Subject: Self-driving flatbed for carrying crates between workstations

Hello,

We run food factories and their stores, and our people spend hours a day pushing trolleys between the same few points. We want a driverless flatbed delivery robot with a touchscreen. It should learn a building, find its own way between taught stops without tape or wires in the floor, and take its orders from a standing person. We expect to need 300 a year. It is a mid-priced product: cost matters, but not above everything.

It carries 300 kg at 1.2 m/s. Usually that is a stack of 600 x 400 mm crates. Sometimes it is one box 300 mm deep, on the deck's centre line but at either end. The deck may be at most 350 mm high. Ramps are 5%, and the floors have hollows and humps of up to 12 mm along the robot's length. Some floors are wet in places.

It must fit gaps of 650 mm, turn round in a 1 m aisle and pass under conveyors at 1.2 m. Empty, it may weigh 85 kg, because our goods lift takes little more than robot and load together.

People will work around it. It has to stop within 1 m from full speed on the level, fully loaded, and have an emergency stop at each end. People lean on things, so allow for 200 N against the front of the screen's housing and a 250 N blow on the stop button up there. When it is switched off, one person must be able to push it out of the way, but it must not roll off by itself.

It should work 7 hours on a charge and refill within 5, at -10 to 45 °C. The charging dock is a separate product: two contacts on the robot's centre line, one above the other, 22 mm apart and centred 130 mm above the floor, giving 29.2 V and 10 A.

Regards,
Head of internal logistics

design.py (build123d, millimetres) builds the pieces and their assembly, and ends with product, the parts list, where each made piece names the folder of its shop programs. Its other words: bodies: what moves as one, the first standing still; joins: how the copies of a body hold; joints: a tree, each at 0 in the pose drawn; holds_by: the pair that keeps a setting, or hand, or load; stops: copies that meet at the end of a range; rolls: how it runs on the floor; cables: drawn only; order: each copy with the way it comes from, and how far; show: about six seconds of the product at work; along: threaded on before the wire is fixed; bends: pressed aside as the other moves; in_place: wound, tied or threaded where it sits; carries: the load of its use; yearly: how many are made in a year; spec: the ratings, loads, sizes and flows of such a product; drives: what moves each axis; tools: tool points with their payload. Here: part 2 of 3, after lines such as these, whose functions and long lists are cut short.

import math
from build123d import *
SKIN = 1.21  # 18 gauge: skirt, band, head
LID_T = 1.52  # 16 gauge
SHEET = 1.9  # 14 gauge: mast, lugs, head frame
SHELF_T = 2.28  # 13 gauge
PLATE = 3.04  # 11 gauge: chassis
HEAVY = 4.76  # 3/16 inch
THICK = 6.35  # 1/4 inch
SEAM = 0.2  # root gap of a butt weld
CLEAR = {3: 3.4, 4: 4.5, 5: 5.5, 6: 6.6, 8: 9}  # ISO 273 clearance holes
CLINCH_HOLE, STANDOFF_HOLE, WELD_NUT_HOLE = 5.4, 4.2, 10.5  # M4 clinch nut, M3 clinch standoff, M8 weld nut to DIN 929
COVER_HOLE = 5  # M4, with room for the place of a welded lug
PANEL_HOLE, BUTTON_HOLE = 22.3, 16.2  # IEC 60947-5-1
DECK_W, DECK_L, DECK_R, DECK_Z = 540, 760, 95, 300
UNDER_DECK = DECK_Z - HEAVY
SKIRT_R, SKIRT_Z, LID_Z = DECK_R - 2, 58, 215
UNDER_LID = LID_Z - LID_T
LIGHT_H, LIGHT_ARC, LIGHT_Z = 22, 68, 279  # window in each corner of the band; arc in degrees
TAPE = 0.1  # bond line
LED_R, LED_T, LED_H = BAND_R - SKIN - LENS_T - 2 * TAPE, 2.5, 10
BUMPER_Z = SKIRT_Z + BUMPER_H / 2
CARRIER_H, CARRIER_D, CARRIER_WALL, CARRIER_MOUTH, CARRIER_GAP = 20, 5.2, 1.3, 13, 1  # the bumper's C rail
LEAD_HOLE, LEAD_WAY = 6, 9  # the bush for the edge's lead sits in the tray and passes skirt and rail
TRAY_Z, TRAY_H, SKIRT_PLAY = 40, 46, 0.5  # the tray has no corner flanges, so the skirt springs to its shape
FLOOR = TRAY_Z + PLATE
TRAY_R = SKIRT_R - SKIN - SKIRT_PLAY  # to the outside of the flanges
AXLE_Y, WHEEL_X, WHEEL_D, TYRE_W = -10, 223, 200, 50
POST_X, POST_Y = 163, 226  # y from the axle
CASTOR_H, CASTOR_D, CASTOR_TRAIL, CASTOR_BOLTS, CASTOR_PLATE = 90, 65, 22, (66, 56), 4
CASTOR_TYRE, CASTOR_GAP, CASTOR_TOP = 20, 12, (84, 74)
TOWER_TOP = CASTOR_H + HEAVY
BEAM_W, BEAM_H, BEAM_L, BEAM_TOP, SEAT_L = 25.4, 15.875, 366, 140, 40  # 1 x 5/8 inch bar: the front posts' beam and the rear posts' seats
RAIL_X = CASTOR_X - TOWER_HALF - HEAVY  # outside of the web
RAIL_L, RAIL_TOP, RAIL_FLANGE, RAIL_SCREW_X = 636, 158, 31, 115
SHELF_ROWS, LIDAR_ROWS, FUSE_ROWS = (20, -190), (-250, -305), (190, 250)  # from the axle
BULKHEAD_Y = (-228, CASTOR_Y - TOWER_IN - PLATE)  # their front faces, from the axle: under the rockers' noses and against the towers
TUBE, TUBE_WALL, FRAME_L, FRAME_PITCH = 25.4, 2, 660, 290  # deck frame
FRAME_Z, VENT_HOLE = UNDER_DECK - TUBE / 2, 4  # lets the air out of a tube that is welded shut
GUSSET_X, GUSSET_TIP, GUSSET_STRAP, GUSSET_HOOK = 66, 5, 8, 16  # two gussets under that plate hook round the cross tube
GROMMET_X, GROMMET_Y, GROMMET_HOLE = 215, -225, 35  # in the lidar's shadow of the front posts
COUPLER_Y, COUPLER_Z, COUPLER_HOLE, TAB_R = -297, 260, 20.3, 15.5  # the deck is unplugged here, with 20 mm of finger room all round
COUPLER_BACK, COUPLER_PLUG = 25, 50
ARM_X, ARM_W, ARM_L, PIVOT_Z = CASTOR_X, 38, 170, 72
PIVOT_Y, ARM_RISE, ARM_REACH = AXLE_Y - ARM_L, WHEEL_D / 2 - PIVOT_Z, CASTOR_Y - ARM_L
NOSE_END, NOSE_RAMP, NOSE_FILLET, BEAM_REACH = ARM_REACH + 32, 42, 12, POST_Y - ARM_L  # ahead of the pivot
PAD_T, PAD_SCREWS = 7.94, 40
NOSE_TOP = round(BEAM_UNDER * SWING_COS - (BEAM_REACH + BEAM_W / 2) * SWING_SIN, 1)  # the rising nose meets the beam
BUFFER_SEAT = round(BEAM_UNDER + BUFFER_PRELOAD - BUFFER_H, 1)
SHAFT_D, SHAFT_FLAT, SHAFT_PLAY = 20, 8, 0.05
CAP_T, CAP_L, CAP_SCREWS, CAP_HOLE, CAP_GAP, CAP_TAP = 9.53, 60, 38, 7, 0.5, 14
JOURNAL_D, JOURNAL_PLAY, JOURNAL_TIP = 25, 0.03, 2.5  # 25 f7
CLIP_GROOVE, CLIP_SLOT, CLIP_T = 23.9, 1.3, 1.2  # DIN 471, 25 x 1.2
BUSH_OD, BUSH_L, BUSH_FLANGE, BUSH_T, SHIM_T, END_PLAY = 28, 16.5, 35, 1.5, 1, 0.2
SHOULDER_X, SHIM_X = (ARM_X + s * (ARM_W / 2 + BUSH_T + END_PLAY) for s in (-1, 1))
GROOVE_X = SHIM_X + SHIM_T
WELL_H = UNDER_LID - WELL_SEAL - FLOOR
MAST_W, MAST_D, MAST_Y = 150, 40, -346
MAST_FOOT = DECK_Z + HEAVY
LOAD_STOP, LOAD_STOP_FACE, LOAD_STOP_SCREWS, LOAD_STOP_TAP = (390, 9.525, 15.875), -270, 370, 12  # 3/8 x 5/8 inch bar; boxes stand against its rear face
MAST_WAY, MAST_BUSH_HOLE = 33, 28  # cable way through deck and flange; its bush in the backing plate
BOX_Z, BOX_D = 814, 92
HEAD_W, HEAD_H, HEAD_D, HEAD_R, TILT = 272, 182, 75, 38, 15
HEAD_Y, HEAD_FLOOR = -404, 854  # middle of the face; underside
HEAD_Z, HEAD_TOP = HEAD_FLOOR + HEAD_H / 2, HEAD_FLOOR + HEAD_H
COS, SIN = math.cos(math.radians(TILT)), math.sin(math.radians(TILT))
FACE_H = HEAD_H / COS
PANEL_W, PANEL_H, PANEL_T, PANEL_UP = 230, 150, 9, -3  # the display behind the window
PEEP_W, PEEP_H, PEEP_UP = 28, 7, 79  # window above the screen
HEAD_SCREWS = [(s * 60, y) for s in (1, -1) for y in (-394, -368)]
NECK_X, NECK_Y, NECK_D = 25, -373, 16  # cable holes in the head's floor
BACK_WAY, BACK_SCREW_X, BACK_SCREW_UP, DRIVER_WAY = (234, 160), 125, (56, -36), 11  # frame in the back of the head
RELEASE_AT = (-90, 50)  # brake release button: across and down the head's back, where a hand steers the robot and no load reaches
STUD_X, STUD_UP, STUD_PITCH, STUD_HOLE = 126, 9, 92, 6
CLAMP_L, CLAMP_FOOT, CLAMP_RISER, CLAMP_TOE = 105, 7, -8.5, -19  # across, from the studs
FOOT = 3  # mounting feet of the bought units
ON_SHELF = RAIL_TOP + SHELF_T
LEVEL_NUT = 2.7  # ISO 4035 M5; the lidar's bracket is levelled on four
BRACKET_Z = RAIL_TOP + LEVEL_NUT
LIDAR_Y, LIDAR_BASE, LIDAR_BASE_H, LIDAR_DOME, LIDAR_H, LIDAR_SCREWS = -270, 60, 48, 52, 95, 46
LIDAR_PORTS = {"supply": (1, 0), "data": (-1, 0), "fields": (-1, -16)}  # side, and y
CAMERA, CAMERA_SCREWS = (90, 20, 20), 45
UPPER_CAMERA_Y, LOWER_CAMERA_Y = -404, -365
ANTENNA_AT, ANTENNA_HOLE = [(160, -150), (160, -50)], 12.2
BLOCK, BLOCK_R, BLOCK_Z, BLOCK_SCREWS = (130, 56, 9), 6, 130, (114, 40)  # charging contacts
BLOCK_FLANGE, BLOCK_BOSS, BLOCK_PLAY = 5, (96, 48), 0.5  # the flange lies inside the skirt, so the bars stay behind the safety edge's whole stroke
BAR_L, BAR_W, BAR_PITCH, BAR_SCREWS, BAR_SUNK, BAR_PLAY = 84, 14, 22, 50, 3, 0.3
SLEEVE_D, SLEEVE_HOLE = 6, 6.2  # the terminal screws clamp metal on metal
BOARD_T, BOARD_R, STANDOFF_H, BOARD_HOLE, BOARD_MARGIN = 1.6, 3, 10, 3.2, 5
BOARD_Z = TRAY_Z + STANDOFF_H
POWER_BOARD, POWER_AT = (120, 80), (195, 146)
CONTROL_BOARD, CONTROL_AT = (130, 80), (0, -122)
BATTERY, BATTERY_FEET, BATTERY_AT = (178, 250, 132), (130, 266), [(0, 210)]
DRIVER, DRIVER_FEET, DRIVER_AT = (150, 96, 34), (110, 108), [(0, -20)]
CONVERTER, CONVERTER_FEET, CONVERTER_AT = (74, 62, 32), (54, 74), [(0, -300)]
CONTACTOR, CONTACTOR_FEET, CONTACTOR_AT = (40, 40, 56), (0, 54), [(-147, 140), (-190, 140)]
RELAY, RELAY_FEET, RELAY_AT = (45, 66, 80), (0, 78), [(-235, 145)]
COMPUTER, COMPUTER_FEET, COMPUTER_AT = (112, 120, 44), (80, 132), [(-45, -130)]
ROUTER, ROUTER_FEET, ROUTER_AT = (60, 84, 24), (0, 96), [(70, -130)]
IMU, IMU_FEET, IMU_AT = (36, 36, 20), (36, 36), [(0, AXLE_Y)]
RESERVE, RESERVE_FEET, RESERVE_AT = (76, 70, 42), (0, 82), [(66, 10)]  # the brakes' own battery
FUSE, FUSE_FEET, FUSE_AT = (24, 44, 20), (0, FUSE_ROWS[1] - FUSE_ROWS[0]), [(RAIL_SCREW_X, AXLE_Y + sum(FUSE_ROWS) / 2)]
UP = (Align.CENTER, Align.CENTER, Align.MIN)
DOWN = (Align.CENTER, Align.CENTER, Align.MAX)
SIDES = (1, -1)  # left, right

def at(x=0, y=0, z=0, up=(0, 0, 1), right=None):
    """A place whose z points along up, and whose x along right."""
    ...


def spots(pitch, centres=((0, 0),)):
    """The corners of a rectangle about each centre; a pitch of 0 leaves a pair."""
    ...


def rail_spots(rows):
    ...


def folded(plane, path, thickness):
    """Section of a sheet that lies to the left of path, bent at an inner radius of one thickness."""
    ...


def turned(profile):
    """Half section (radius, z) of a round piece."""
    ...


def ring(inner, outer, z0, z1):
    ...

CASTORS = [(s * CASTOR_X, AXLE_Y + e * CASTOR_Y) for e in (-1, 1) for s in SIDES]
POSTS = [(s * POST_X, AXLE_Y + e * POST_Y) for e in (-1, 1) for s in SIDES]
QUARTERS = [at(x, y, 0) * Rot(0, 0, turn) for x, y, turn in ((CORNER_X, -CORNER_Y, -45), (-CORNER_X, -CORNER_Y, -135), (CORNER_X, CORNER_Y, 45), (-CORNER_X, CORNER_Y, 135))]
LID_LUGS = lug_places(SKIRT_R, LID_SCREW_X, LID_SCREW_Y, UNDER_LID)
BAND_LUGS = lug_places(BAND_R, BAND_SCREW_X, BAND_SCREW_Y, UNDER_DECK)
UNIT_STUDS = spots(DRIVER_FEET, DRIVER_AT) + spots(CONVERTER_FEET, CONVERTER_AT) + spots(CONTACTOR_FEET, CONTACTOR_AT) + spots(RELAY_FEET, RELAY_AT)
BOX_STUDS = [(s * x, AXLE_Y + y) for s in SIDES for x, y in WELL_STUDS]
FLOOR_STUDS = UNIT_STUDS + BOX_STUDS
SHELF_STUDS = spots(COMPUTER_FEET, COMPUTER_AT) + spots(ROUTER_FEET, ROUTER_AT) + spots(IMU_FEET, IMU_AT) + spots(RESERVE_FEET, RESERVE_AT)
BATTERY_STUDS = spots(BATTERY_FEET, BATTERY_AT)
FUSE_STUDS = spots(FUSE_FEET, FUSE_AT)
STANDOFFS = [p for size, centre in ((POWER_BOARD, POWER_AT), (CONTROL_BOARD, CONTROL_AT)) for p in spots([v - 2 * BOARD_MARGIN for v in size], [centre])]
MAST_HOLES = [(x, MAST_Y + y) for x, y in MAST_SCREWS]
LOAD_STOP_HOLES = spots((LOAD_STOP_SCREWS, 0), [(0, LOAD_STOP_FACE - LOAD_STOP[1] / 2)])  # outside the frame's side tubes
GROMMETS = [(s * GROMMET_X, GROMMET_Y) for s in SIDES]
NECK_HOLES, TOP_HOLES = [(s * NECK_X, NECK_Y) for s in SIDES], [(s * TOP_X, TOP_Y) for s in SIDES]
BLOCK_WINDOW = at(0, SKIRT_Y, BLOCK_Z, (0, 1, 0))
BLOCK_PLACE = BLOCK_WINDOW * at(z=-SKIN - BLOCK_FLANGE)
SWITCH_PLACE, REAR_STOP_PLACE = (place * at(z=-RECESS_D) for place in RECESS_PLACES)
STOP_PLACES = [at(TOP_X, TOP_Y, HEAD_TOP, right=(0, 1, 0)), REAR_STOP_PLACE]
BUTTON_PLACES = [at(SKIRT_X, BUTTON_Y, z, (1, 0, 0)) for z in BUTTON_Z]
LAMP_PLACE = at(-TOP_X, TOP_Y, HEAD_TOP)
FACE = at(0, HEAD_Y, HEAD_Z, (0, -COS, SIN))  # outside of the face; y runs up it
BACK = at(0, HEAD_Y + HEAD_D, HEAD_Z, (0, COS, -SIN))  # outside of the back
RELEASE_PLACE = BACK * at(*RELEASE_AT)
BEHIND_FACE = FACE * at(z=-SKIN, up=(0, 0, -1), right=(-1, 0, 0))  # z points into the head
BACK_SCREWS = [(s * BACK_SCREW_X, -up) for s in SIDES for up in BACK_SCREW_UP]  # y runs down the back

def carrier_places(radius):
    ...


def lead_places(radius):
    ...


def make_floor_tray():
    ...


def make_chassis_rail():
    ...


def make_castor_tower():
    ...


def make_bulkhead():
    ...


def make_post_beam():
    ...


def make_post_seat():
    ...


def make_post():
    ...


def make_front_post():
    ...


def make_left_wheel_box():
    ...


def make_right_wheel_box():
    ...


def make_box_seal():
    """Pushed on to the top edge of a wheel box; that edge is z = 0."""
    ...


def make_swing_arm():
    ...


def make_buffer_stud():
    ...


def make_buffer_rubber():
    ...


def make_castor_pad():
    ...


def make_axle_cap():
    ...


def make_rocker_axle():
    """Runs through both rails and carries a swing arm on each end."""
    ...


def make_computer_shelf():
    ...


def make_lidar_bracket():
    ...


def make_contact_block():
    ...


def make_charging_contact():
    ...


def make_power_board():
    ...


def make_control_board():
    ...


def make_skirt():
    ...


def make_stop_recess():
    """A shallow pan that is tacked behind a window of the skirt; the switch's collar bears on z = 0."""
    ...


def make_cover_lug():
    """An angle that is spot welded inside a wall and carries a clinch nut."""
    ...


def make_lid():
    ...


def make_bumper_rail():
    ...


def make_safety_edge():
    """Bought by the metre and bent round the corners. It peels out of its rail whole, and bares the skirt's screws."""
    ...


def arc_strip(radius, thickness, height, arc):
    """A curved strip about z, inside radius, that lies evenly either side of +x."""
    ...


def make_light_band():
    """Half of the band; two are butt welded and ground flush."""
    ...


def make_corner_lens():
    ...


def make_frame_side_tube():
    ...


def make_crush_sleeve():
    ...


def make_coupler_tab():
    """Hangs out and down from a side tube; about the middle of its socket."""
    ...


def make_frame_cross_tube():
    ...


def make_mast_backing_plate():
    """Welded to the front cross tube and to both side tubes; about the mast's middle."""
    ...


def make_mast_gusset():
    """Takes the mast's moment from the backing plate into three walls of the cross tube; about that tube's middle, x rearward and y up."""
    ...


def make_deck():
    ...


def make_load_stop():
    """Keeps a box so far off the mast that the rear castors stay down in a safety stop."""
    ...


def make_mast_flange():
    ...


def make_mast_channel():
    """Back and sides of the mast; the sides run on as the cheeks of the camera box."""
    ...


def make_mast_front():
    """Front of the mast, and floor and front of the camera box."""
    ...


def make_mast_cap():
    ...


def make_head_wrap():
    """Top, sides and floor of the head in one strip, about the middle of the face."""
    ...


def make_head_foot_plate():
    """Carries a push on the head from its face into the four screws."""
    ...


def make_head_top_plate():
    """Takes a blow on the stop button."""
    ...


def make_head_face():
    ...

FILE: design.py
def make_head_back():
    with BuildPart() as back:
        with BuildSketch():
            RectangleRounded(HEAD_W, FACE_H, HEAD_R + 0.5)
            with Locations(*BACK_SCREWS):
                Circle(COVER_HOLE / 2, mode=Mode.SUBTRACT)
            with Locations(RELEASE_AT):
                Circle(BUTTON_HOLE / 2, mode=Mode.SUBTRACT)
        extrude(amount=-SKIN)
    return back.part


def make_head_frame():
    """Keeps the open back of the head from racking; a socket reaches the screen's nuts through its four larger holes."""
    slope = SIN / COS
    with BuildPart() as frame:
        with BuildSketch():
            with Locations((0, (SKIN + SHEET / 2) * slope)):
                RectangleRounded(HEAD_W - 2 * SKIN - SEAM, (HEAD_H - 2 * SKIN) / COS - SHEET * slope - SEAM, HEAD_R)
            RectangleRounded(*BACK_WAY, 4, mode=Mode.SUBTRACT)
        extrude(amount=-SHEET)
        for places, d in ((BACK_SCREWS, CLINCH_HOLE), (spots((2 * STUD_X, STUD_PITCH), [(0, HEAD_D * SIN - STUD_UP)]), DRIVER_WAY)):
            with Locations(*places):
                Hole(d / 2)
    return frame.part


def make_screen_clamp():
    path = [(CLAMP_TOE, PANEL_T), (CLAMP_RISER - SKIN, PANEL_T), (CLAMP_RISER - SKIN, 0), (CLAMP_FOOT, 0)]
    with BuildPart() as clamp:
        extrude(folded(Plane.XZ, path, SKIN), CLAMP_L / 2, both=True)
        with Locations(*spots((0, STUD_PITCH))):
            Hole(STUD_HOLE / 2)
    return clamp.part


# ================================================================ hub motor, bought: z runs outward from the middle of the tyre
RIM_R, IRON_R, MAGNET_R, STATOR_R, YOKE_R = 86, 80, 77, 76.4, 48
STACK, POLES, SLOTS = 28, 30, 27
RIM_HALF, COVER_T = 22, 5
BEARING_Z = (-28, 13)  # two 6004, 20 x 42 x 12
SHAFT_END, SHAFT_BORE = -83, 10
SHAFT_SEAT = ARM_X - WHEEL_X  # middle of the flat


def make_motor_shaft():
    r = SHAFT_D / 2 - SHAFT_PLAY / 2
    with BuildPart() as shaft:
        revolve(turned([(SHAFT_BORE / 2, SHAFT_END), (r - 1, SHAFT_END), (r, SHAFT_END + 1), (r, BEARING_Z[0] - 6), (SHAFT_D / 2, BEARING_Z[0] - 6), (SHAFT_D / 2, BEARING_Z[0] + 12), (12.5, BEARING_Z[0] + 12),
                        (12.5, BEARING_Z[1]), (SHAFT_D / 2, BEARING_Z[1]), (SHAFT_D / 2, BEARING_Z[1] + 12), (0, BEARING_Z[1] + 12), (0, 4), (SHAFT_BORE / 2, 4)]), Axis.Z)
        with Locations((SHAFT_FLAT + 5, 0, SHAFT_SEAT)):
            Box(10, SHAFT_D, ARM_W + 0.4, mode=Mode.SUBTRACT)
    return shaft.part


def make_motor_stator():
    with BuildPart() as stator:
        with BuildSketch():
            Circle(STATOR_R)
            Circle(YOKE_R, mode=Mode.SUBTRACT)
            with PolarLocations(YOKE_R + 6, SLOTS):
                Polygon((0, -3), (19, -5), (19, -1), (24, -1), (24, 1), (19, 1), (19, 5), (0, 3), align=None, mode=Mode.SUBTRACT)
        extrude(amount=STACK / 2, both=True)
        revolve(ring(12.5, YOKE_R, 5, 10), Axis.Z)  # web to the shaft
    return stator.part


def make_motor_winding():
    with BuildPart() as winding:
        for z in (STACK / 2, -STACK / 2 - 5):  # end turns
            revolve(ring(YOKE_R + 7, YOKE_R + 24, z, z + 5), Axis.Z)
        with BuildSketch():
            with PolarLocations(YOKE_R + 7, SLOTS):
                Polygon((0, -2.8), (17, -4.6), (17, 4.6), (0, 2.8), align=None)
        extrude(amount=STACK / 2, both=True)
    return winding.part


def make_motor_rotor():
    with BuildPart() as rotor:
        revolve(ring(IRON_R, RIM_R, -RIM_HALF, RIM_HALF), Axis.Z)
        with BuildSketch():
            Circle(IRON_R)
            Circle(MAGNET_R, mode=Mode.SUBTRACT)
            with PolarLocations(IRON_R, POLES):  # gaps between the magnets
                Rectangle(10, 1.5, mode=Mode.SUBTRACT)
        extrude(amount=STACK / 2, both=True)
    return rotor.part


def make_motor_inner_cover():
    z, face = BEARING_Z[0], -RIM_HALF - COVER_T
    with BuildPart() as cover:
        revolve(turned([(16, z - 6), (24, z - 6), (32, face), (RIM_R, face), (RIM_R, -RIM_HALF), (27, -RIM_HALF), (27, z + 12), (21, z + 12), (21, z), (16, z)]), Axis.Z)
    return cover.part


def make_motor_outer_cover():
    z, face = BEARING_Z[1], RIM_HALF + COVER_T
    with BuildPart() as cover:
        revolve(turned([(0, face + 2), (26, face + 2), (32, face), (RIM_R, face), (RIM_R, RIM_HALF), (26, RIM_HALF), (26, z), (21, z), (21, z + 12), (17, z + 12), (17, z + 13), (0, z + 13)]), Axis.Z)
    return cover.part


def tyre(inner, outer, width, edge):
    with BuildPart() as wheel:
        revolve(ring(inner, outer, -width / 2, width / 2), Axis.Z)
        fillet(wheel.edges().filter_by(GeomType.CIRCLE).group_by(SortBy.RADIUS)[-1], edge)
    return wheel.part


def make_ring(inner, outer, z0, z1):
    with BuildPart() as part:
        revolve(ring(inner, outer, z0, z1), Axis.Z)
    return part.part


# ================================================================ twin-wheel castor, bought: the top of its plate is z = 0
CASTOR_AXLE = (0, CASTOR_TRAIL, CASTOR_D / 2 - CASTOR_H)


def make_castor_plate():
    with BuildPart() as plate:
        with BuildSketch():
            RectangleRounded(*CASTOR_TOP, 8)
            with Locations(*spots(CASTOR_BOLTS)):
                Circle(CLEAR[8] / 2, mode=Mode.SUBTRACT)
        extrude(amount=-CASTOR_PLATE)
        revolve(turned([(0, -CASTOR_PLATE), (29, -CASTOR_PLATE), (29, -18), (21, -18), (21, -15), (24, -15), (24, -8), (0, -8)]), Axis.Z)  # outer race
    return plate.part


def make_castor_fork():
    _, y, z = CASTOR_AXLE
    with BuildPart() as fork:
        revolve(turned([(0, -8.05), (23.95, -8.05), (23.95, -14.95), (20.95, -14.95), (20.95, -22), (0, -22)]), Axis.Z)
        with BuildSketch(Plane.YZ):
            Polygon((-18, -22), (y - 11, z - 8), (y + 11, z - 8), (y + 11, z + 8), (19, -22), align=None)
        extrude(amount=CASTOR_GAP / 2 - 0.1, both=True)
        with Locations(at(*CASTOR_AXLE, (1, 0, 0))):
            Cylinder(5.97, 2 * CASTOR_TYRE + CASTOR_GAP)
        with Locations(*[at(s * (CASTOR_GAP / 2 + CASTOR_TYRE - 2.9), y, z, (s, 0, 0)) for s in SIDES]):
            Cylinder(9, 2.9, align=UP)
    return fork.part


def make_castor_wheel():
    with BuildPart() as wheel:
        add(tyre(6, CASTOR_D / 2, CASTOR_TYRE, 3))
        with Locations((0, 0, CASTOR_TYRE / 2)):
            Hole(20, 3)
    return wheel.part


# ================================================================ bought electrics: each stands on z = 0, with its plugs
PLUG = 8  # height of a mated plug
BATTERY_PLUGS = {"plus": (60, -100), "minus": (20, -100), "data": (-60, -100)}
FUSE_PLUGS = {"in": (0, -15), "out": (0, 15)}
DRIVER_PLUGS = {"left": (40, -22), "right": (-40, -22), "plus": (-15, 38), "minus": (15, 38), "logic": (45, 38), "brake": (-45, 38), "can in": (-10, -38), "can out": (10, -38), "quick stop": (-64, 22)}
CONVERTER_PLUGS = {"in": (25, 20), "computer": (-25, 20), "router": (0, 20), "lidar": (0, -20), "screen": (-25, -20)}
CONTACTOR_PLUGS = {"rear": (0, 14), "front": (0, -14), "coil": (-14, 0)}
RELAY_PLUGS = {"supply": (15, -25), "status": (0, -25), "head stop": (-15, -25), "coil 1": (15, 0), "front edge": (-15, -10), "coil 2": (0, -5), "rear edge": (15, 12), "reset": (15, 25), "rear stop": (0, 25), "brake": (15, -12), "brake out": (-15, 25), "fields": (0, -15), "quick stop": (-15, 10)}
COMPUTER_PORTS = {"supply": (-10, -1), "lidar": (10, -1), "lower camera": (-25, -1), "upper camera": (25, -1), "can": (-25, 1), "battery": (-10, 1), "imu": (10, 1), "router": (25, 1)}  # x, and front or rear
ROUTER_PORTS = {"supply": (-20, -1), "screen": (20, -1), "computer": (-20, 1), "antenna 1": (23, 1), "antenna 2": (11, 1)}
RESERVE_PORTS = {"in": (22, 1), "out": (-22, 1)}
PORT_Z = 15


def cased_unit(size, feet, screw, plugs={}, ports={}, fins=0):
    """A cased unit on a foot plate, with plugs on its top, ports in its ends and fins along it."""
    with BuildPart() as unit:
        with BuildSketch():
            RectangleRounded(size[0], size[1], 3)
        extrude(amount=size[2])
        with BuildSketch():
            RectangleRounded(max(feet[0] + 16, 24), feet[1] + 12, 3)
            with Locations(*spots(feet)):
                Circle(CLEAR[screw] / 2, mode=Mode.SUBTRACT)
        extrude(amount=FOOT)
        if fins:
            with Locations((0, 0, size[2])), GridLocations(size[0] / (fins + 1), 0, fins, 1):
                Box(0.6 * size[0] / (fins + 1), size[1], 12, align=DOWN, mode=Mode.SUBTRACT)
        for x, y in plugs.values():
            with Locations((x, y, size[2])):
                Box(9, 9, PLUG, align=UP)
        for x, end in ports.values():
            with Locations(at(x, end * size[1] / 2, PORT_Z, (0, end, 0))):
                Box(9, 8, PLUG, align=UP)
    return unit.part


def make_imu():
    with BuildPart() as imu:
        with BuildSketch():
            RectangleRounded(IMU_FEET[0] + 10, IMU_FEET[1] + 10, 4)
            with Locations(*spots(IMU_FEET)):
                Circle(CLEAR[4] / 2, mode=Mode.SUBTRACT)
        extrude(amount=FOOT)
        Cylinder(IMU[0] / 2, IMU[2], align=UP)
        with Locations(at(z=IMU[2] / 2, up=(-1, 0, 0))):
            Cylinder(5, IMU[0] / 2 + PLUG, align=UP)
    return imu.part


def make_lidar_base():
    with BuildPart() as base:
        with BuildSketch():
            RectangleRounded(LIDAR_BASE, LIDAR_BASE, 6)
        extrude(amount=LIDAR_BASE_H)
        with Locations(*[at(s * LIDAR_BASE / 2, y, PORT_Z, (s, 0, 0)) for s, y in LIDAR_PORTS.values()]):
            Cylinder(6, PLUG, align=UP)
        with Locations(*spots((LIDAR_SCREWS, LIDAR_SCREWS))):
            Hole(3 / 2, 6)
    return base.part


def make_lidar_window():
    with BuildPart() as dome:
        with Locations((0, 0, LIDAR_BASE_H)):
            Cone(LIDAR_DOME / 2, LIDAR_DOME / 2 - 4, LIDAR_H - LIDAR_BASE_H, align=UP)
        fillet(dome.edges().group_by(Axis.Z)[-1], 3)
    return dome.part


def make_depth_camera():
    with BuildPart() as camera:
        Box(*CAMERA, align=UP)
        fillet(camera.edges().filter_by(Axis.Y), 5)
        with Locations(*[at(x, -CAMERA[1] / 2, CAMERA[2] / 2, (0, -1, 0)) for x in (-30, -8, 8, 30)]):
            Hole(2.5, 0.5)  # lenses and projector
        with Locations(*spots((CAMERA_SCREWS, 0))):
            Hole(3 / 2, 6)
    return camera.part


def make_touchscreen():
    with BuildPart() as screen:
        Box(PANEL_W, PANEL_H, PANEL_T, align=UP)
    return screen.part


SCREEN_BOARD = (120, 70, 14)


def make_block(size, edge=2):
    with BuildPart() as block:
        with BuildSketch():
            RectangleRounded(size[0], size[1], edge)
        extrude(amount=size[2])
    return block.part


SPEAKER, SPEAKER_DEPTH, PEEP_CAMERA = (70, 30, 13), 36, (38, 10, 6)


def make_speaker():
    with BuildPart() as speaker:
        add(make_block(SPEAKER, 4))
        with BuildSketch():
            SlotOverall(SPEAKER[0] - 6, SPEAKER[1] - 6)
        extrude(amount=2, mode=Mode.SUBTRACT)  # room before the diaphragm
    return speaker.part


def make_antenna():
    with BuildPart() as antenna:
        Cylinder(23, 12, align=UP)
        fillet(antenna.edges().group_by(Axis.Z)[-1], 5)
        Cylinder(6, 8, align=DOWN)
    return antenna.part


STOP_TRAVEL, BUTTON_TRAVEL = 4, 2.5


def make_stop_collar():
    with BuildPart() as collar:
        revolve(turned([(0, -13), (11, -13), (11, 0), (14.5, 0), (14.5, 7), (13.5, 8), (9.05, 8), (9.05, -STOP_TRAVEL), (0, -STOP_TRAVEL)]), Axis.Z)
    return collar.part


def make_stop_mushroom():
    with BuildPart() as mushroom:
        revolve(turned([(0, 0), (9, 0), (9, 8 + STOP_TRAVEL), (15, 8 + STOP_TRAVEL), (15, 25), (20, 25), (20, 30), (14, 31), (0, 31)]), Axis.Z)
        fillet(mushroom.edges().filter_by(GeomType.CIRCLE).group_by(SortBy.RADIUS)[-1], 1.8)
    return mushroom.part


STOP_DEPTH, STOP_PITCH = 47, 9.3  # three contact blocks


def make_stop_contacts():
    with BuildPart() as contacts:
        with Locations((0, 0, -13)):
            Box(29, 29, 6, align=DOWN)
            with GridLocations(STOP_PITCH, 0, 3, 1):
                Box(STOP_PITCH - 0.3, 38, STOP_DEPTH - 13, align=DOWN)
    return contacts.part


LAMP_DEPTH = 42


def make_lamp_body():
    with BuildPart() as lamp:
        revolve(turned([(0, -LAMP_DEPTH), (10, -LAMP_DEPTH), (10, -20), (11, -20), (11, 0), (14.5, 0), (14.5, 4), (0, 4)]), Axis.Z)
    return lamp.part


def make_lamp_lens():
    with BuildPart() as lens:
        with Locations((0, 0, 4)):
            Cylinder(14.5, 13, align=UP)
        fillet(lens.edges().group_by(Axis.Z)[-1], 1.5)
        with Locations((0, 0, 17)):
            Hole(1.5, 3)
            with PolarLocations(8.5, 6):  # the buzzer sounds through these
                Hole(1.5, 3)
    return lens.part


BUTTON_DEPTH = 30


def make_button_body():
    with BuildPart() as body:
        revolve(turned([(0, -BUTTON_DEPTH), (7, -BUTTON_DEPTH), (7, -15), (8, -15), (8, 0), (9, 0), (9, 1), (8, 2), (7.05, 2), (7.05, -2 - BUTTON_TRAVEL), (0, -2 - BUTTON_TRAVEL)]), Axis.Z)
    return body.part


def make_button_cap():
    with BuildPart() as cap:
        revolve(turned([(0, -2), (7, -2), (7, 2), (6.7, 2.3), (0, 2.3)]), Axis.Z)
    return cap.part


SWITCH_D, SWITCH_DEPTH, SWITCH_STUD = 52, 36, 6
SWITCH_NECK, SWITCH_NUT = 22, 46
SWITCH_POLES = {"fuse": (-10, -10), "board": (-10, 10), "dock in": (7, 10), "dock out": (7, -10)}
SWITCH_TABS = {"on": (20, -8), "coils": (20, 0), "off": (20, 8)}  # its changeover contact


def make_main_switch_body():
    with BuildPart() as body:
        with Locations((0, 0, -SKIN)):
            Cylinder(SWITCH_D / 2, SWITCH_DEPTH - SKIN, align=DOWN)
            Cylinder(SWITCH_NECK / 2, 5 + SKIN, align=UP)
        with Locations((0, 0, 5)):
            Hole(6.05, 12)
        revolve(ring(0, 8.05, -7, -3.95), Axis.Z, mode=Mode.SUBTRACT)  # holds the shaft's collar
        for terminals, d in ((SWITCH_POLES, 8), (SWITCH_TABS, 5)):
            with Locations(*[(x, y, -SWITCH_DEPTH) for x, y in terminals.values()]):
                Cylinder(d / 2, SWITCH_STUD, align=DOWN)
    return body.part


def make_main_switch_shaft():
    with BuildPart() as shaft:
        revolve(turned([(0, -7), (8, -7), (8, -4), (6, -4), (6, 5.2), (0, 5.2)]), Axis.Z)
        with Locations((0, 0, 5.2)):
            Box(6, 6, 2, align=DOWN, mode=Mode.SUBTRACT)  # square drive
            Hole(3 / 2, 8)
    return shaft.part


def make_main_switch_knob():
    with BuildPart() as knob:
        with Locations((0, 0, 5.2)):
            Box(6, 6, 2, align=DOWN)
            Cylinder(18, 2.8, align=UP)
            Box(34, 10, 8.8, align=UP)
        fillet(knob.edges().group_by(Axis.Z)[-1], 1.5)
        with Locations((0, 0, 14)):
            CounterBoreHole(CLEAR[3] / 2, 3, 8)
    return knob.part


# ================================================================ standard parts
CAP_HEADS = {6: (10, 6, 5), 8: (13, 8, 6)}  # ISO 4762: head, height, key
BUTTON_HEADS = {3: (5.7, 1.65, 2), 4: (7.6, 2.2, 2.5), 5: (9.5, 2.75, 3)}  # ISO 7380
SUNK_HEADS = {4: (8.96, 2.48, 2.5), 6: (13.44, 3.72, 4)}  # ISO 10642


def screw(d, length, head, top, key, socket):
    with BuildPart() as part:
        revolve(turned([(0, -length), (0.4 * d, -length), (d / 2, 0.1 * d - length), *head, (0, top)]), Axis.Z)
        with BuildSketch(Plane.XY.offset(top)):
            RegularPolygon(key / 2, 6, major_radius=False)
        extrude(amount=-socket, mode=Mode.SUBTRACT)
    return part.part


def make_cap_screw(d, length):
    across, high, key = CAP_HEADS[d]
    return screw(d, length, [(d / 2, 0), (across / 2, 0), (across / 2, 0.9 * high), (0.45 * across, high)], high, key, 0.55 * high)


def make_button_screw(d, length):
    across, high, key = BUTTON_HEADS[d]
    return screw(d, length, [(d / 2, 0), (across / 2, 0), (across / 2, 0.15 * high), (0.45 * across, 0.45 * high), (0.35 * across, 0.78 * high), (0.22 * across, high)], high, key, 0.6 * high)


def make_sunk_screw(d, length):
    across, high, key = SUNK_HEADS[d]
    return screw(d, length, [(d / 2, -high), (across / 2, 0)], 0, key, 0.7 * high)


def make_nut(d, flats, high, flange=0):
    with BuildPart() as nut:
        with BuildSketch():
            RegularPolygon(flats / 2, 6, major_radius=False)
        extrude(amount=high)
        if flange:
            Cylinder(flange / 2, 0.15 * high, align=UP)
        Hole(d / 2)
    return nut.part


def make_clinch_nut():
    with BuildPart() as nut:
        revolve(turned([(2, -0.9), (CLINCH_HOLE / 2, -0.9), (CLINCH_HOLE / 2, 0), (3.95, 0), (3.95, 2), (2, 2)]), Axis.Z)
    return nut.part


def make_clinch_stud(d, length):
    with BuildPart() as stud:
        Cylinder(d / 2, length, align=UP)
        chamfer(stud.edges().group_by(Axis.Z)[-1], 0.12 * d)
    return stud.part


def make_weld_nut():
    with BuildPart() as nut:
        add(make_nut(8, 14, 6.5))
        revolve(ring(4, WELD_NUT_HOLE / 2 - 0.1, -0.9, 0), Axis.Z)  # pilot
    return nut.part


def make_weld_stud():
    with BuildPart() as stud:
        revolve(turned([(0, 0), (2.75, 0), (2.75, 1), (1.8, 1), (1.8, 1.2), (2, 1.2), (2, 7.6), (1.6, 8), (0, 8)]), Axis.Z)
    return stud.part


def make_pivot_bush():
    r, o, f, end = JOURNAL_D / 2, BUSH_OD / 2, BUSH_FLANGE / 2, BUSH_T - BUSH_L
    with BuildPart() as bush:
        revolve(turned([(r, end), (o - 0.3, end), (o, end + 0.6), (o, 0), (f, 0), (f, BUSH_T), (r + 1, BUSH_T), (r, BUSH_T - 1)]), Axis.Z)
    return bush.part


def make_circlip():
    r = CLIP_GROOVE / 2
    with BuildPart() as clip:
        with BuildSketch():
            with Locations((0, 0.6)):
                Circle(r + 2.4)
            with Locations(*spots((8.8, 0), [(0, -r - 1.5)])):
                Circle(2.4)
                Circle(1, mode=Mode.SUBTRACT)
            Circle(r, mode=Mode.SUBTRACT)
            Rectangle(4.2, JOURNAL_D, align=(Align.CENTER, Align.MAX), mode=Mode.SUBTRACT)
        extrude(amount=CLIP_T)
    return clip.part


GROMMET_LIP = 2


def make_grommet(hole, bore, panel):
    r, b, lip = hole / 2, bore / 2, (hole - bore) / 2
    with BuildPart() as grommet:
        revolve(turned([(b, GROMMET_LIP), (r + lip, GROMMET_LIP), (r + lip, 0), (r, 0), (r, -panel), (r + 0.6 * lip, -panel), (r, -panel - GROMMET_LIP), (b, -panel - GROMMET_LIP)]), Axis.Z)
    return grommet.part


def make_snap_bush(hole, bore, panel, length):
    r, b = hole / 2, bore / 2
    with BuildPart() as bush:
        revolve(turned([(b, -1.5), (r + 1.5, -1.5), (r + 1.5, 0), (r, 0), (r, panel), (r + 0.4, panel), (r - 0.2, panel + 2), (r - 0.2, length), (b, length)]), Axis.Z)
        with Locations((r, 0)):
            Box(hole, 2.5, 3 * length, mode=Mode.SUBTRACT)  # slit
    return bush.part


PALM_T, TERMINAL_L, BARREL_D = 1.6, 14, 4.2  # ring terminal


def make_ring_terminal():
    with BuildPart() as lug:
        with BuildSketch():
            Circle(4)
            Rectangle(TERMINAL_L / 2 + 1, BARREL_D - 1, align=(Align.MIN, Align.CENTER))
            Circle(4.3 / 2, mode=Mode.SUBTRACT)
        extrude(amount=PALM_T)
        with Locations(at(TERMINAL_L, 0, BARREL_D / 2 + 0.05, (1, 0, 0))):
            Cylinder(BARREL_D / 2, TERMINAL_L / 2, align=DOWN)
    return lug.part


def make_cable_tie():
    """Closed round the cables in one of the neck's grommets."""
    with BuildPart() as tie:
        with BuildSketch():
            Circle(10.9 / 2)
            with Locations((0, 4)):
                Rectangle(6.4, 4.6, align=(Align.CENTER, Align.MIN))
            Circle(8.5 / 2, mode=Mode.SUBTRACT)
        extrude(amount=3.6)
    return tie.part


def make_coupler_socket():
    with BuildPart() as socket:
        revolve(turned([(0, -COUPLER_BACK), (9, -COUPLER_BACK), (9, -12), (10, -12), (10, 0), (13, 0), (13, 3), (11.5, 3), (11.5, 17), (0, 17)]), Axis.Z)
    return socket.part


def make_coupler_plug():
    with BuildPart() as plug:
        revolve(turned([(0, 17), (11.5, 17), (11.5, 5), (13.5, 5), (13.5, 25), (12, 26), (12, COUPLER_PLUG - 8), (8, COUPLER_PLUG), (0, COUPLER_PLUG)]), Axis.Z)
    return plug.part


# ================================================================ places of the copies
def on(points, z, up=(0, 0, 1)):
    return [at(x, y, z, up) for x, y in points]


def each(places, *moves):
    return [place * move for place in places for move in moves]


UNDER = (0, 0, -1)
HALF_TURN = Rot(0, 0, 180)
ARMS = on([(s * ARM_X, PIVOT_Y) for s in SIDES], PIVOT_Z)
MOTORS = [at(s * WHEEL_X, AXLE_Y, WHEEL_D / 2, (s, 0, 0), (0, 0, 1)) for s in SIDES]
PIVOT_ENDS = [at(0, PIVOT_Y, PIVOT_Z, (s, 0, 0), (0, 0, 1)) for s in SIDES]
CAPS = on([(s * ARM_X, AXLE_Y) for s in SIDES], WHEEL_D / 2 + SHAFT_FLAT)
BUFFERS = each(ARMS, at(0, -BEAM_REACH, BUFFER_SEAT))
PAD_HOLES, WASHER_T = spots((0, PAD_SCREWS), CASTORS[:2]), 1.6
SWIVELS = on(CASTORS, CASTOR_H)
CASTOR_SCREWS = spots(CASTOR_BOLTS, CASTORS)
HALVES = [at(z=BUMPER_Z), at(z=BUMPER_Z) * HALF_TURN]
LIGHTS = [Pos(0, 0, LIGHT_Z) * quarter for quarter in QUARTERS]
ON_HEAD_FRAME = each([BACK], *on(BACK_SCREWS, -SKIN))
BLOCK_STUDS = each([BLOCK_WINDOW], *on(spots(BLOCK_SCREWS), 0, UNDER))
GUSSETS = [at(s * GUSSET_X, -FRAME_PITCH, FRAME_Z, (1, 0, 0)) for s in SIDES]
CLAMPS = [BEHIND_FACE * at(s * STUD_X, STUD_UP, right=(s, 0, 0)) for s in SIDES]
STUDS = each(CLAMPS, *on(spots((0, STUD_PITCH)), 0))
SPEAKERS = [at(s * (HEAD_W / 2 - SKIN - TAPE), HEAD_Y + SPEAKER_DEPTH, HEAD_Z, (-s, 0, 0), (0, SIN, COS)) for s in SIDES]
UPPER_CAMERA = at(0, UPPER_CAMERA_Y, BOX_Z + SHEET)
LOWER_CAMERA = at(0, LOWER_CAMERA_Y, BRACKET_Z, UNDER, (-1, 0, 0))
LIDAR = at(0, LIDAR_Y, BRACKET_Z + SHELF_T)
SHORT_STUDS = on(BATTERY_STUDS, TRAY_Z) + on(rail_spots(SHELF_ROWS) + FUSE_STUDS, RAIL_TOP - PLATE)
LONG_STUDS = on(rail_spots(LIDAR_ROWS), RAIL_TOP - PLATE)
TRAY_NUTS = each(carrier_places(TRAY_R), at(z=-PLATE, up=UNDER))
COUPLERS = [at(s * GROMMET_X, COUPLER_Y, COUPLER_Z, (0, 1, 0), (s, 0, 0)) for s in SIDES]
TABS = [at(s * GROMMET_X, COUPLER_Y - PLATE / 2, COUPLER_Z, (0, -s, 0), (s, 0, 0)) for s in SIDES]
TERMINALS = each([BLOCK_PLACE], *[at(-BAR_SCREWS / 2, s * BAR_PITCH / 2, 0, UNDER) for s in SIDES])
UNDER_TOP_PLATE = at(z=-SHEET)

if __name__ == "__main__":
    rail, tower, bulkhead, seat, post, front_post = make_chassis_rail(), make_castor_tower(), make_bulkhead(), make_post_seat(), make_post(), make_front_post()
    arm, cap, pad, box_seal, recess = make_swing_arm(), make_axle_cap(), make_castor_pad(), make_box_seal(), make_stop_recess()
    bush, circlip, shim, washer = make_pivot_bush(), make_circlip(), make_ring(JOURNAL_D / 2, BUSH_FLANGE / 2, 0, SHIM_T), make_ring(4.2, 8, 0, WASHER_T)
    buffer_stud, buffer_rubber, gusset = make_buffer_stud(), make_buffer_rubber(), make_mast_gusset()
    shaft, stator, winding, rotor = make_motor_shaft(), make_motor_stator(), make_motor_winding(), make_motor_rotor()
    inner_cover, outer_cover, drive_tyre = make_motor_inner_cover(), make_motor_outer_cover(), tyre(RIM_R, WHEEL_D / 2, TYRE_W, 6)
    inner_ring, outer_ring, seal = make_ring(10, 13.5, 0, 12), make_ring(13.55, 21, 0, 12), make_ring(10, 16, -33.5, -28.5)
    brake_body, brake_disc, encoder_board, encoder_ring = make_ring(12.5, 44, -12.8, 5), make_ring(21, 44, -16, -13), make_ring(27, 44, 10, 12), make_ring(26, 33, 13, 17)
    castor_plate, castor_fork, castor_wheel = make_castor_plate(), make_castor_fork(), make_castor_wheel()
    cover_lug, clamp, bar, lens = make_cover_lug(), make_screen_clamp(), make_charging_contact(), make_corner_lens()
    bumper_rail, safety_edge, led_strip = make_bumper_rail(), make_safety_edge(), arc_strip(LED_R, LED_T, LED_H, LIGHT_ARC)
    side_tube, cross_tube, band = make_frame_side_tube(), make_frame_cross_tube(), make_light_band()

    contactor, camera, speaker, antenna = cased_unit(CONTACTOR, CONTACTOR_FEET, 4, CONTACTOR_PLUGS), make_depth_camera(), make_speaker(), make_antenna()
    grommet, neck_grommet, lead_bush = make_grommet(GROMMET_HOLE, 28, LID_T), make_grommet(NECK_D, 12, SKIN), make_snap_bush(LEAD_HOLE, 4, PLATE, 7.5)
    sleeve = make_ring(CLEAR[4] / 2, SLEEVE_D / 2, 0, BLOCK[2] - BAR_SUNK)
    stop_collar, stop_mushroom, stop_contacts, panel_ring = make_stop_collar(), make_stop_mushroom(), make_stop_contacts(), make_ring(11, 14.5, -SKIN - 6, -SKIN)
    button_body, button_cap, button_nut, antenna_nut = make_button_body(), make_button_cap(), make_nut(16, 18, 3), make_nut(12, 15, 3)
    crush_sleeve, tab, socket, plug, socket_nut = make_crush_sleeve(), make_coupler_tab(), make_coupler_socket(), make_coupler_plug(), make_nut(20, 24, 4)
    terminal, tie = make_ring_terminal(), make_cable_tie()
    m3x6, m4x8, m4x10, m4x12, m5x10, m5x16 = (make_button_screw(*size) for size in ((3, 6), (4, 8), (4, 10), (4, 12), (5, 10), (5, 16)))
    sunk_m4x10, sunk_m6x20 = make_sunk_screw(4, 10), make_sunk_screw(6, 20)
    m6x20, m8x16, m8x30 = (make_cap_screw(*size) for size in ((6, 20), (8, 16), (8, 30)))
    unit_stud, short_stud, long_stud = (make_clinch_stud(*size) for size in ((4, 12), (5, 12), (5, 16)))
    clinch_nut, standoff, stud, weld_nut = make_clinch_nut(), make_ring(1.5, STANDOFF_HOLE / 2, 0, STANDOFF_H), make_weld_stud(), make_weld_nut()
    m4_nut, m5_nut, thin_nut = make_nut(4, 7, 4.6, 10), make_nut(5, 8, 5, 11.8), make_nut(5, 8, LEVEL_NUT)

    assembly = Compound(children=[
        at(z=TRAY_Z) * make_floor_tray(),  # Floor tray-1
        *[at(s * RAIL_X, AXLE_Y, FLOOR, right=(s, 0, 0)) * rail for s in SIDES],  # Chassis rail
        *[at(x, y, CASTOR_H) * HALF_TURN * tower for x, y in CASTORS[2:]],  # Castor tower
        *[at(s * RAIL_X, AXLE_Y + y + PLATE / 2, FLOOR, right=(s, 0, 0)) * bulkhead for y in BULKHEAD_Y for s in SIDES],  # Bulkhead
        PIVOT_ENDS[0] * make_rocker_axle(),  # Rocker axle-1
        at(0, AXLE_Y - POST_Y, BEAM_TOP) * make_post_beam(),  # Post beam-1
        *[place * seat for place in on(POSTS[2:], TOWER_TOP + BEAM_H)],  # Post seat
        *[place * standoff for place in on(STANDOFFS, TRAY_Z)],  # Board standoff
        *[place * unit_stud for place in on(FLOOR_STUDS, TRAY_Z) + on(SHELF_STUDS, RAIL_TOP)],  # Unit stud
        *[place * short_stud for place in SHORT_STUDS],  # Short stud
        *[place * long_stud for place in LONG_STUDS],  # Long stud
        *[place * front_post for place in on(POSTS[:2], BEAM_TOP)],  # Front post
        *[place * post for place in on(POSTS[2:], TOWER_TOP + BEAM_H)],  # Post
        at(0, AXLE_Y, FLOOR) * make_left_wheel_box(),  # Left wheel box-1
        at(0, AXLE_Y, FLOOR) * make_right_wheel_box(),  # Right wheel box-1
        *[at(0, AXLE_Y, FLOOR + WELL_H, right=(s, 0, 0)) * box_seal for s in SIDES],  # Wheel box seal

        *[place * castor_plate for place in SWIVELS],  # Castor plate
        *[place * castor_fork for place in SWIVELS],  # Castor fork
        *[place * castor_wheel for place in each(SWIVELS, *[at(s * (CASTOR_GAP + CASTOR_TYRE) / 2, *CASTOR_AXLE[1:], (s, 0, 0)) for s in SIDES])],  # Castor wheel
        *[place * m8x16 for place in on(CASTOR_SCREWS, CASTOR_H - CASTOR_PLATE, UNDER)],  # Castor screw, thread lock
        *[place * weld_nut for place in on(spots(CASTOR_BOLTS, CASTORS[2:]), TOWER_TOP)],  # Castor weld nut

        *[place * arm for place in ARMS],  # Swing arm
        *[place * bush for place in each(ARMS, *[at(s * ARM_W / 2, up=(s, 0, 0)) for s in SIDES])],  # Pivot bush
        *[place * shim for place in each(PIVOT_ENDS, at(z=SHIM_X))],  # Pivot shim
        *[place * circlip for place in each(PIVOT_ENDS, at(z=GROOVE_X + 0.05))],  # Circlip
        *[place * buffer_stud for place in BUFFERS],  # Buffer stud, thread lock
        *[place * buffer_rubber for place in BUFFERS],  # Rubber buffer
        *[place * cap for place in CAPS],  # Axle cap
        *[place * m6x20 for place in each(CAPS, *on(spots((0, CAP_SCREWS)), CAP_T))],  # Axle cap screw, thread lock
        *[place * pad for place in SWIVELS[:2]],  # Castor pad
        *[place * washer for place in on(PAD_HOLES, PIVOT_Z + NOSE_TOP)],  # Pad washer
        *[place * m8x30 for place in on(PAD_HOLES, PIVOT_Z + NOSE_TOP + WASHER_T)],  # Pad screw, thread lock

        *[place * shaft for place in MOTORS],  # Hub motor shaft
        *[place * stator for place in MOTORS],  # Hub motor stator
        *[place * winding for place in MOTORS],  # Hub motor winding
        *[place * brake_body for place in MOTORS],  # Brake body
        *[place * encoder_board for place in MOTORS],  # Encoder reader
        *[place * inner_ring for place in each(MOTORS, *[at(z=z) for z in BEARING_Z])],  # Hub bearing inner ring
        *[place * outer_ring for place in each(MOTORS, *[at(z=z) for z in BEARING_Z])],  # Hub bearing outer ring
        *[place * rotor for place in MOTORS],  # Hub motor rotor
        *[place * inner_cover for place in MOTORS],  # Hub inner cover
        *[place * outer_cover for place in MOTORS],  # Hub outer cover
        *[place * seal for place in MOTORS],  # Hub shaft seal
        *[place * brake_disc for place in MOTORS],  # Brake disc
        *[place * encoder_ring for place in MOTORS],  # Encoder ring
        *[place * drive_tyre for place in MOTORS],  # Drive tyre

        on(BATTERY_AT, FLOOR)[0] * cased_unit(BATTERY, BATTERY_FEET, 5, BATTERY_PLUGS),  # Battery-1
        on(FUSE_AT, RAIL_TOP)[0] * cased_unit(FUSE, FUSE_FEET, 5, FUSE_PLUGS),  # Main fuse-1
        *[place * m5_nut for place in on(BATTERY_STUDS, FLOOR + FOOT) + on(FUSE_STUDS, RAIL_TOP + FOOT)],  # Battery nut
        on(DRIVER_AT, FLOOR)[0] * cased_unit(DRIVER, DRIVER_FEET, 4, DRIVER_PLUGS),  # Servo driver-1
        on(CONVERTER_AT, FLOOR)[0] * cased_unit(CONVERTER, CONVERTER_FEET, 4, CONVERTER_PLUGS),  # Converter-1
        *[place * contactor for place in on(CONTACTOR_AT, FLOOR)],  # Contactor
        on(RELAY_AT, FLOOR)[0] * cased_unit(RELAY, RELAY_FEET, 4, RELAY_PLUGS),  # Safety relay-1
        at(*POWER_AT, BOARD_Z) * make_power_board(),  # Power board-1
        at(*CONTROL_AT, BOARD_Z) * make_control_board(),  # Control board-1
        *[place * m3x6 for place in on(STANDOFFS, BOARD_Z + BOARD_T)],  # Board screw, thread lock
        at(z=RAIL_TOP) * make_computer_shelf(),  # Computer shelf-1
        *[place * thin_nut for place in on(rail_spots(LIDAR_ROWS), RAIL_TOP)],  # Levelling nut
        at(z=BRACKET_Z) * make_lidar_bracket(),  # Lidar bracket-1
        *[place * m5_nut for place in on(rail_spots(SHELF_ROWS), ON_SHELF) + on(rail_spots(LIDAR_ROWS), BRACKET_Z + SHELF_T)],  # Shelf nut
        on(COMPUTER_AT, ON_SHELF)[0] * cased_unit(COMPUTER, COMPUTER_FEET, 4, ports=COMPUTER_PORTS, fins=9),  # Computer-1
        on(ROUTER_AT, ON_SHELF)[0] * cased_unit(ROUTER, ROUTER_FEET, 4, ports=ROUTER_PORTS),  # Router-1
        on(IMU_AT, ON_SHELF)[0] * make_imu(),  # Inertial sensor-1
        on(RESERVE_AT, ON_SHELF)[0] * cased_unit(RESERVE, RESERVE_FEET, 4, ports=RESERVE_PORTS),  # Brake release battery-1
        *[place * m4_nut for place in on(UNIT_STUDS, FLOOR + FOOT) + on(BOX_STUDS, FLOOR + LID_T) + on(SHELF_STUDS, ON_SHELF + FOOT)],  # Unit nut
        LIDAR * make_lidar_base(),  # Lidar-1
        LIDAR * make_lidar_window(),  # Lidar window-1
        *[place * m3x6 for place in each([LIDAR], *on(spots((LIDAR_SCREWS, LIDAR_SCREWS)), -SHELF_T, UNDER))],  # Lidar screw, thread lock
        *[place * camera for place in (LOWER_CAMERA, UPPER_CAMERA)],  # Depth camera
        *[place * at(x, y, -t, UNDER) * m3x6 for place, t in ((LOWER_CAMERA, SHELF_T), (UPPER_CAMERA, SHEET)) for x, y in spots((CAMERA_SCREWS, 0))],  # Camera screw, thread lock

        at(z=SKIRT_Z) * make_skirt(),  # Skirt-1
        *[place * recess for place in (REAR_STOP_PLACE, SWITCH_PLACE)],  # Stop recess
        *[place * cover_lug for place in LID_LUGS + BAND_LUGS],  # Cover lug
        *[place * clinch_nut for place in each(LID_LUGS + BAND_LUGS + ON_HEAD_FRAME, at(z=-SHEET, up=UNDER)) + TRAY_NUTS],  # Clinch nut
        *[place * bumper_rail for place in HALVES],  # Bumper rail
        *[place * m4x10 for place in carrier_places(SKIRT_R + CARRIER_WALL)],  # Bumper rail screw, thread lock
        *[place * lead_bush for place in lead_places(TRAY_R - PLATE)],  # Lead bush
        *[place * safety_edge for place in HALVES],  # Bumper safety edge
        BLOCK_PLACE * make_contact_block(),  # Contact block-1
        *[place * sleeve for place in each([BLOCK_PLACE], *on(spots((BAR_SCREWS, BAR_PITCH)), 0))],  # Terminal sleeve
        *[place * bar for place in each([BLOCK_PLACE], *on(spots((0, BAR_PITCH)), BLOCK[2] - BAR_SUNK))],  # Charging contact
        *[place * m4x10 for place in each(TERMINALS, at(BAR_SCREWS))],  # Contact screw, thread lock
        *[place * terminal for place in TERMINALS],  # Ring terminal
        *[place * m4x12 for place in each(TERMINALS, at(z=PALM_T))],  # Terminal screw, thread lock
        *[place * unit_stud for place in BLOCK_STUDS],  # Block stud
        *[place * m4_nut for place in each(BLOCK_STUDS, at(z=SKIN + BLOCK_FLANGE))],  # Block nut
        SWITCH_PLACE * make_main_switch_body(),  # Main switch-1
        SWITCH_PLACE * make_ring(SWITCH_NECK / 2, SWITCH_NUT / 2, 0, 4.5),  # Main switch nut-1
        SWITCH_PLACE * make_main_switch_shaft(),  # Main switch shaft-1
        SWITCH_PLACE * make_main_switch_knob(),  # Main switch knob-1
        SWITCH_PLACE * at(z=6) * m3x6,  # Knob screw-1
        *[place * button_body for place in BUTTON_PLACES],  # Push button
        *[place * button_cap for place in BUTTON_PLACES],  # Push button cap
        *[place * button_nut for place in each(BUTTON_PLACES, at(z=-SKIN, up=UNDER))],  # Push button nut
        at(z=UNDER_LID) * make_lid(),  # Lid-1
        *[place * m4x8 for place in each(LID_LUGS, at(z=LID_T))],  # Lid screw, thread lock
        *[place * grommet for place in on(GROMMETS, LID_Z)],  # Grommet
        *[place * antenna for place in on(ANTENNA_AT, LID_Z)],  # Antenna
        *[place * antenna_nut for place in on(ANTENNA_AT, UNDER_LID, UNDER)],  # Antenna nut

        *[place * side_tube for place in on(spots((2 * POST_X, 0)), FRAME_Z)],  # Frame side tube
        *[at(0, k * FRAME_PITCH, FRAME_Z) * cross_tube for k in (-1, 0, 1)],  # Frame cross tube
        *[place * crush_sleeve for place in on(POSTS, FRAME_Z)],  # Crush sleeve
        at(0, MAST_Y, UNDER_DECK - THICK) * make_mast_backing_plate(),  # Mast backing plate-1
        *[place * gusset for place in GUSSETS],  # Mast gusset
        at(0, MAST_Y, UNDER_DECK - THICK) * make_snap_bush(MAST_BUSH_HOLE, 25, THICK, 10),  # Mast bush-1
        *[place * tab for place in TABS],  # Coupler tab
        *[place * socket for place in COUPLERS],  # Deck socket
        *[place * socket_nut for place in each(COUPLERS, at(z=-PLATE, up=UNDER))],  # Deck socket nut
        *[place * plug for place in COUPLERS],  # Deck plug
        *[at(z=UNDER_DECK, right=(s, 0, 0)) * band for s in SIDES],  # Light band
        *[place * lens for place in LIGHTS],  # Corner lens
        *[place * led_strip for place in LIGHTS],  # Corner LED strip
        at(z=UNDER_DECK) * make_deck(),  # Deck-1
        at(0, LOAD_STOP_FACE - LOAD_STOP[1] / 2, DECK_Z) * make_load_stop(),  # Load stop-1
        *[place * m5x16 for place in on(LOAD_STOP_HOLES, UNDER_DECK, UNDER)],  # Load stop screw, thread lock
        *[place * sunk_m4x10 for place in each(BAND_LUGS, at(z=HEAVY))],  # Band screw, thread lock
        *[place * sunk_m6x20 for place in on(POSTS, DECK_Z)],  # Deck screw, thread lock

        at(0, MAST_Y, DECK_Z) * make_mast_flange(),  # Mast flange-1
        at(0, MAST_Y, MAST_FOOT) * make_mast_channel(),  # Mast channel-1
        at(0, MAST_Y, MAST_FOOT) * make_mast_front(),  # Mast front-1
        at(0, MAST_Y, HEAD_FLOOR - THICK) * make_mast_cap(),  # Mast cap-1
        *[place * m5x16 for place in on(MAST_HOLES, MAST_FOOT)],  # Mast screw, thread lock
        at(0, HEAD_Y, HEAD_Z) * make_head_wrap(),  # Head wrap-1
        at(z=HEAD_FLOOR + SKIN) * make_head_foot_plate(),  # Head foot plate-1
        at(z=HEAD_TOP - SKIN - SHEET) * make_head_top_plate(),  # Head top plate-1
        FACE * make_head_face(),  # Head face-1
        BACK * make_head_back(),  # Head back-1
        RELEASE_PLACE * button_body,  # Brake release button-1
        RELEASE_PLACE * button_cap,  # Brake release cap-1
        RELEASE_PLACE * at(z=-SKIN, up=UNDER) * button_nut,  # Brake release nut-1
        BACK * at(z=-SKIN) * make_head_frame(),  # Head frame-1
        *[place * stud for place in STUDS],  # Weld stud
        *[place * m5x10 for place in on(HEAD_SCREWS, HEAD_FLOOR + SKIN + PLATE)],  # Head screw, thread lock
        *[place * neck_grommet for place in on(NECK_HOLES, HEAD_FLOOR + SKIN)],  # Neck grommet
        *[place * tie for place in on(NECK_HOLES, HEAD_FLOOR + SKIN + GROMMET_LIP)],  # Neck tie
        *[place * m4x8 for place in each(ON_HEAD_FRAME, at(z=SKIN))],  # Back screw, thread lock
        BEHIND_FACE * at(y=PANEL_UP) * make_touchscreen(),  # Touchscreen-1
        BEHIND_FACE * at(z=PANEL_T) * make_block(SCREEN_BOARD),  # Touchscreen controller-1
        *[place * clamp for place in CLAMPS],  # Screen clamp
        *[place * m4_nut for place in each(STUDS, at(z=SKIN))],  # Clamp nut
        BEHIND_FACE * at(y=PEEP_UP + 1, z=TAPE) * make_block(PEEP_CAMERA, 1),  # Face camera-1
        *[place * speaker for place in SPEAKERS],  # Speaker
        *[place * stop_collar for place in STOP_PLACES],  # Emergency stop collar
        *[place * stop_mushroom for place in STOP_PLACES],  # Emergency stop button
        *[place * panel_ring for place in (STOP_PLACES[0] * UNDER_TOP_PLATE, STOP_PLACES[1])],  # Emergency stop nut
        *[place * stop_contacts for place in STOP_PLACES],  # Emergency stop contacts
        LAMP_PLACE * make_lamp_body(),  # Buzzer lamp-1
        LAMP_PLACE * make_lamp_lens(),  # Buzzer lamp lens-1
        LAMP_PLACE * UNDER_TOP_PLATE * panel_ring,  # Buzzer lamp nut-1
    ])


# ================================================================ wiring
def top_plugs(plugs, size, centre, z=FLOOR):
    return {name: (centre[0] + x, centre[1] + y, z + size[2] + PLUG) for name, (x, y) in plugs.items()}


def end_ports(ports, size, centre):
    return {name: (centre[0] + x, centre[1] + end * (size[1] / 2 + PLUG), ON_SHELF + PORT_Z) for name, (x, end) in ports.items()}


def sockets(places, centre, pin=0):
    return {name: (centre[0] + x, centre[1] + y + pin, BOARD_Z + BOARD_T) for name, (x, y) in places.items()}


def spot(place, x=0, y=0, z=0):
    return tuple((place * Pos(x, y, z)).position)


def abreast(terminal, side):
    """One of two leads that end at one terminal."""
    return (terminal[0] + side * 1.6, *terminal[1:])


def light(k, angle):
    """A solder pad on the back of a corner's LED strip."""
    return spot(LIGHTS[k] * Rot(0, 0, angle), LED_R - LED_T)


def to_coupler(side, out, up):
    """Through a grommet of the lid into the deck's plug; four cables lie in a square, further out or in, above or below."""
    return [(side * (GROMMET_X + out * LANE / 2), GROMMET_Y + up * LANE / 2, UNDER_LID - 4), "z", in_coupler(side, out, up, COUPLER_PLUG)]


def in_coupler(side, out, up, depth=-COUPLER_BACK):
    return (side * (GROMMET_X + out * LANE / 2), COUPLER_Y + depth, COUPLER_Z + up * LANE / 2)


def up_the_mast(side, out, up, x, y=0):
    """From the deck's socket, hidden by the band, under the gusset, through the bush and up inside the mast."""
    foot = (side * LANE * (1 + up / 2), MAST_Y - out * LANE / 2, DECK_Z + 30)
    return [in_coupler(side, out, up), f"y x{side * 190} x{side * 150},z{UNDER_GUSSET + up * LANE / 2} x", foot, (x, MAST_Y - MAST_LANE + y, DECK_Z + 120), (x, MAST_Y - MAST_LANE + y, BOX_Z - 8)]


def into_head(side, out, up, beside, behind=0):
    x, y = side * (NECK_X + beside * LANE / 2), behind * LANE / 2
    return [*up_the_mast(side, out, up, x, y), (x, NECK_Y + y, HEAD_FLOOR - 14), (x, NECK_Y + y, HEAD_FLOOR + 16)]


def screen_socket(x, y):
    """A place on the screen's controller, seen from the front."""
    return spot(BEHIND_FACE, -x, y, PANEL_T + SCREEN_BOARD[2] / 2)


def into_screen(x):
    return [screen_socket(x, -SCREEN_BOARD[1] / 2 - 12), screen_socket(x, -SCREEN_BOARD[1] / 2)]


def corners(way):
    """The corners of a cable. Between two points, "z120 x y" runs to z = 120, then to the x and to the y of the next point; a comma joins two moves to a slant."""
    points = []
    for leg, ahead in zip(way, (*way[1:], None)):
        if isinstance(leg, str):
            for move in leg.split():
                changes = {"xyz".index(word[0]): word[1:] for word in move.split(",")}
                points.append(Vector(*[float(changes[k] or ahead[k]) if k in changes else here for k, here in enumerate(points[-1])]))
        else:
            points.append(Vector(*leg))
    return points


def cable(d, colour, *way, on="frame"):
    """A cable whose corners are bent at BEND diameters."""
    points = corners(way)
    headings = [(b - a).normalized() for a, b in zip(points, points[1:])]
    through = [(points[0], headings[0])]
    for corner, before, after in zip(points[1:], headings, headings[1:]):
        angle = math.radians(before.get_angle(after))
        if angle > 0.01:
            radius, steps, inward = BEND * d, math.ceil(angle / 0.55), (after - before * before.dot(after)).normalized()
            start = corner - before * radius * math.tan(angle / 2)
            for a in (angle * k / steps for k in range(steps + 1)):
                through.append((start + (before * math.sin(a) + inward * (1 - math.cos(a))) * radius, before * math.cos(a) + inward * math.sin(a)))
    through.append((points[-1], headings[-1]))
    return {"d": d, "finish": f"{colour} plastic", "through": [[on, [round(v, 2) for v in point], [round(v, 3) for v in heading]] for point, heading in through]}


def motor_cable(side, hand):
    """Phases, encoder and brake in one cable: a loose bow from the driver into the hollow shaft."""
    x, y, z = TO_DRIVER[hand]
    lead = cable(MOTOR_LEAD, "orange", (x, y, z), (x, y, z + 30), (x + side * 20, y + 28, z + 30))
    lead["through"] += [[f"{hand} arm", [side * (WHEEL_X + depth), AXLE_Y, WHEEL_D / 2], [side, 0, 0]] for depth in (SHAFT_END - 4, 4)]
    return lead
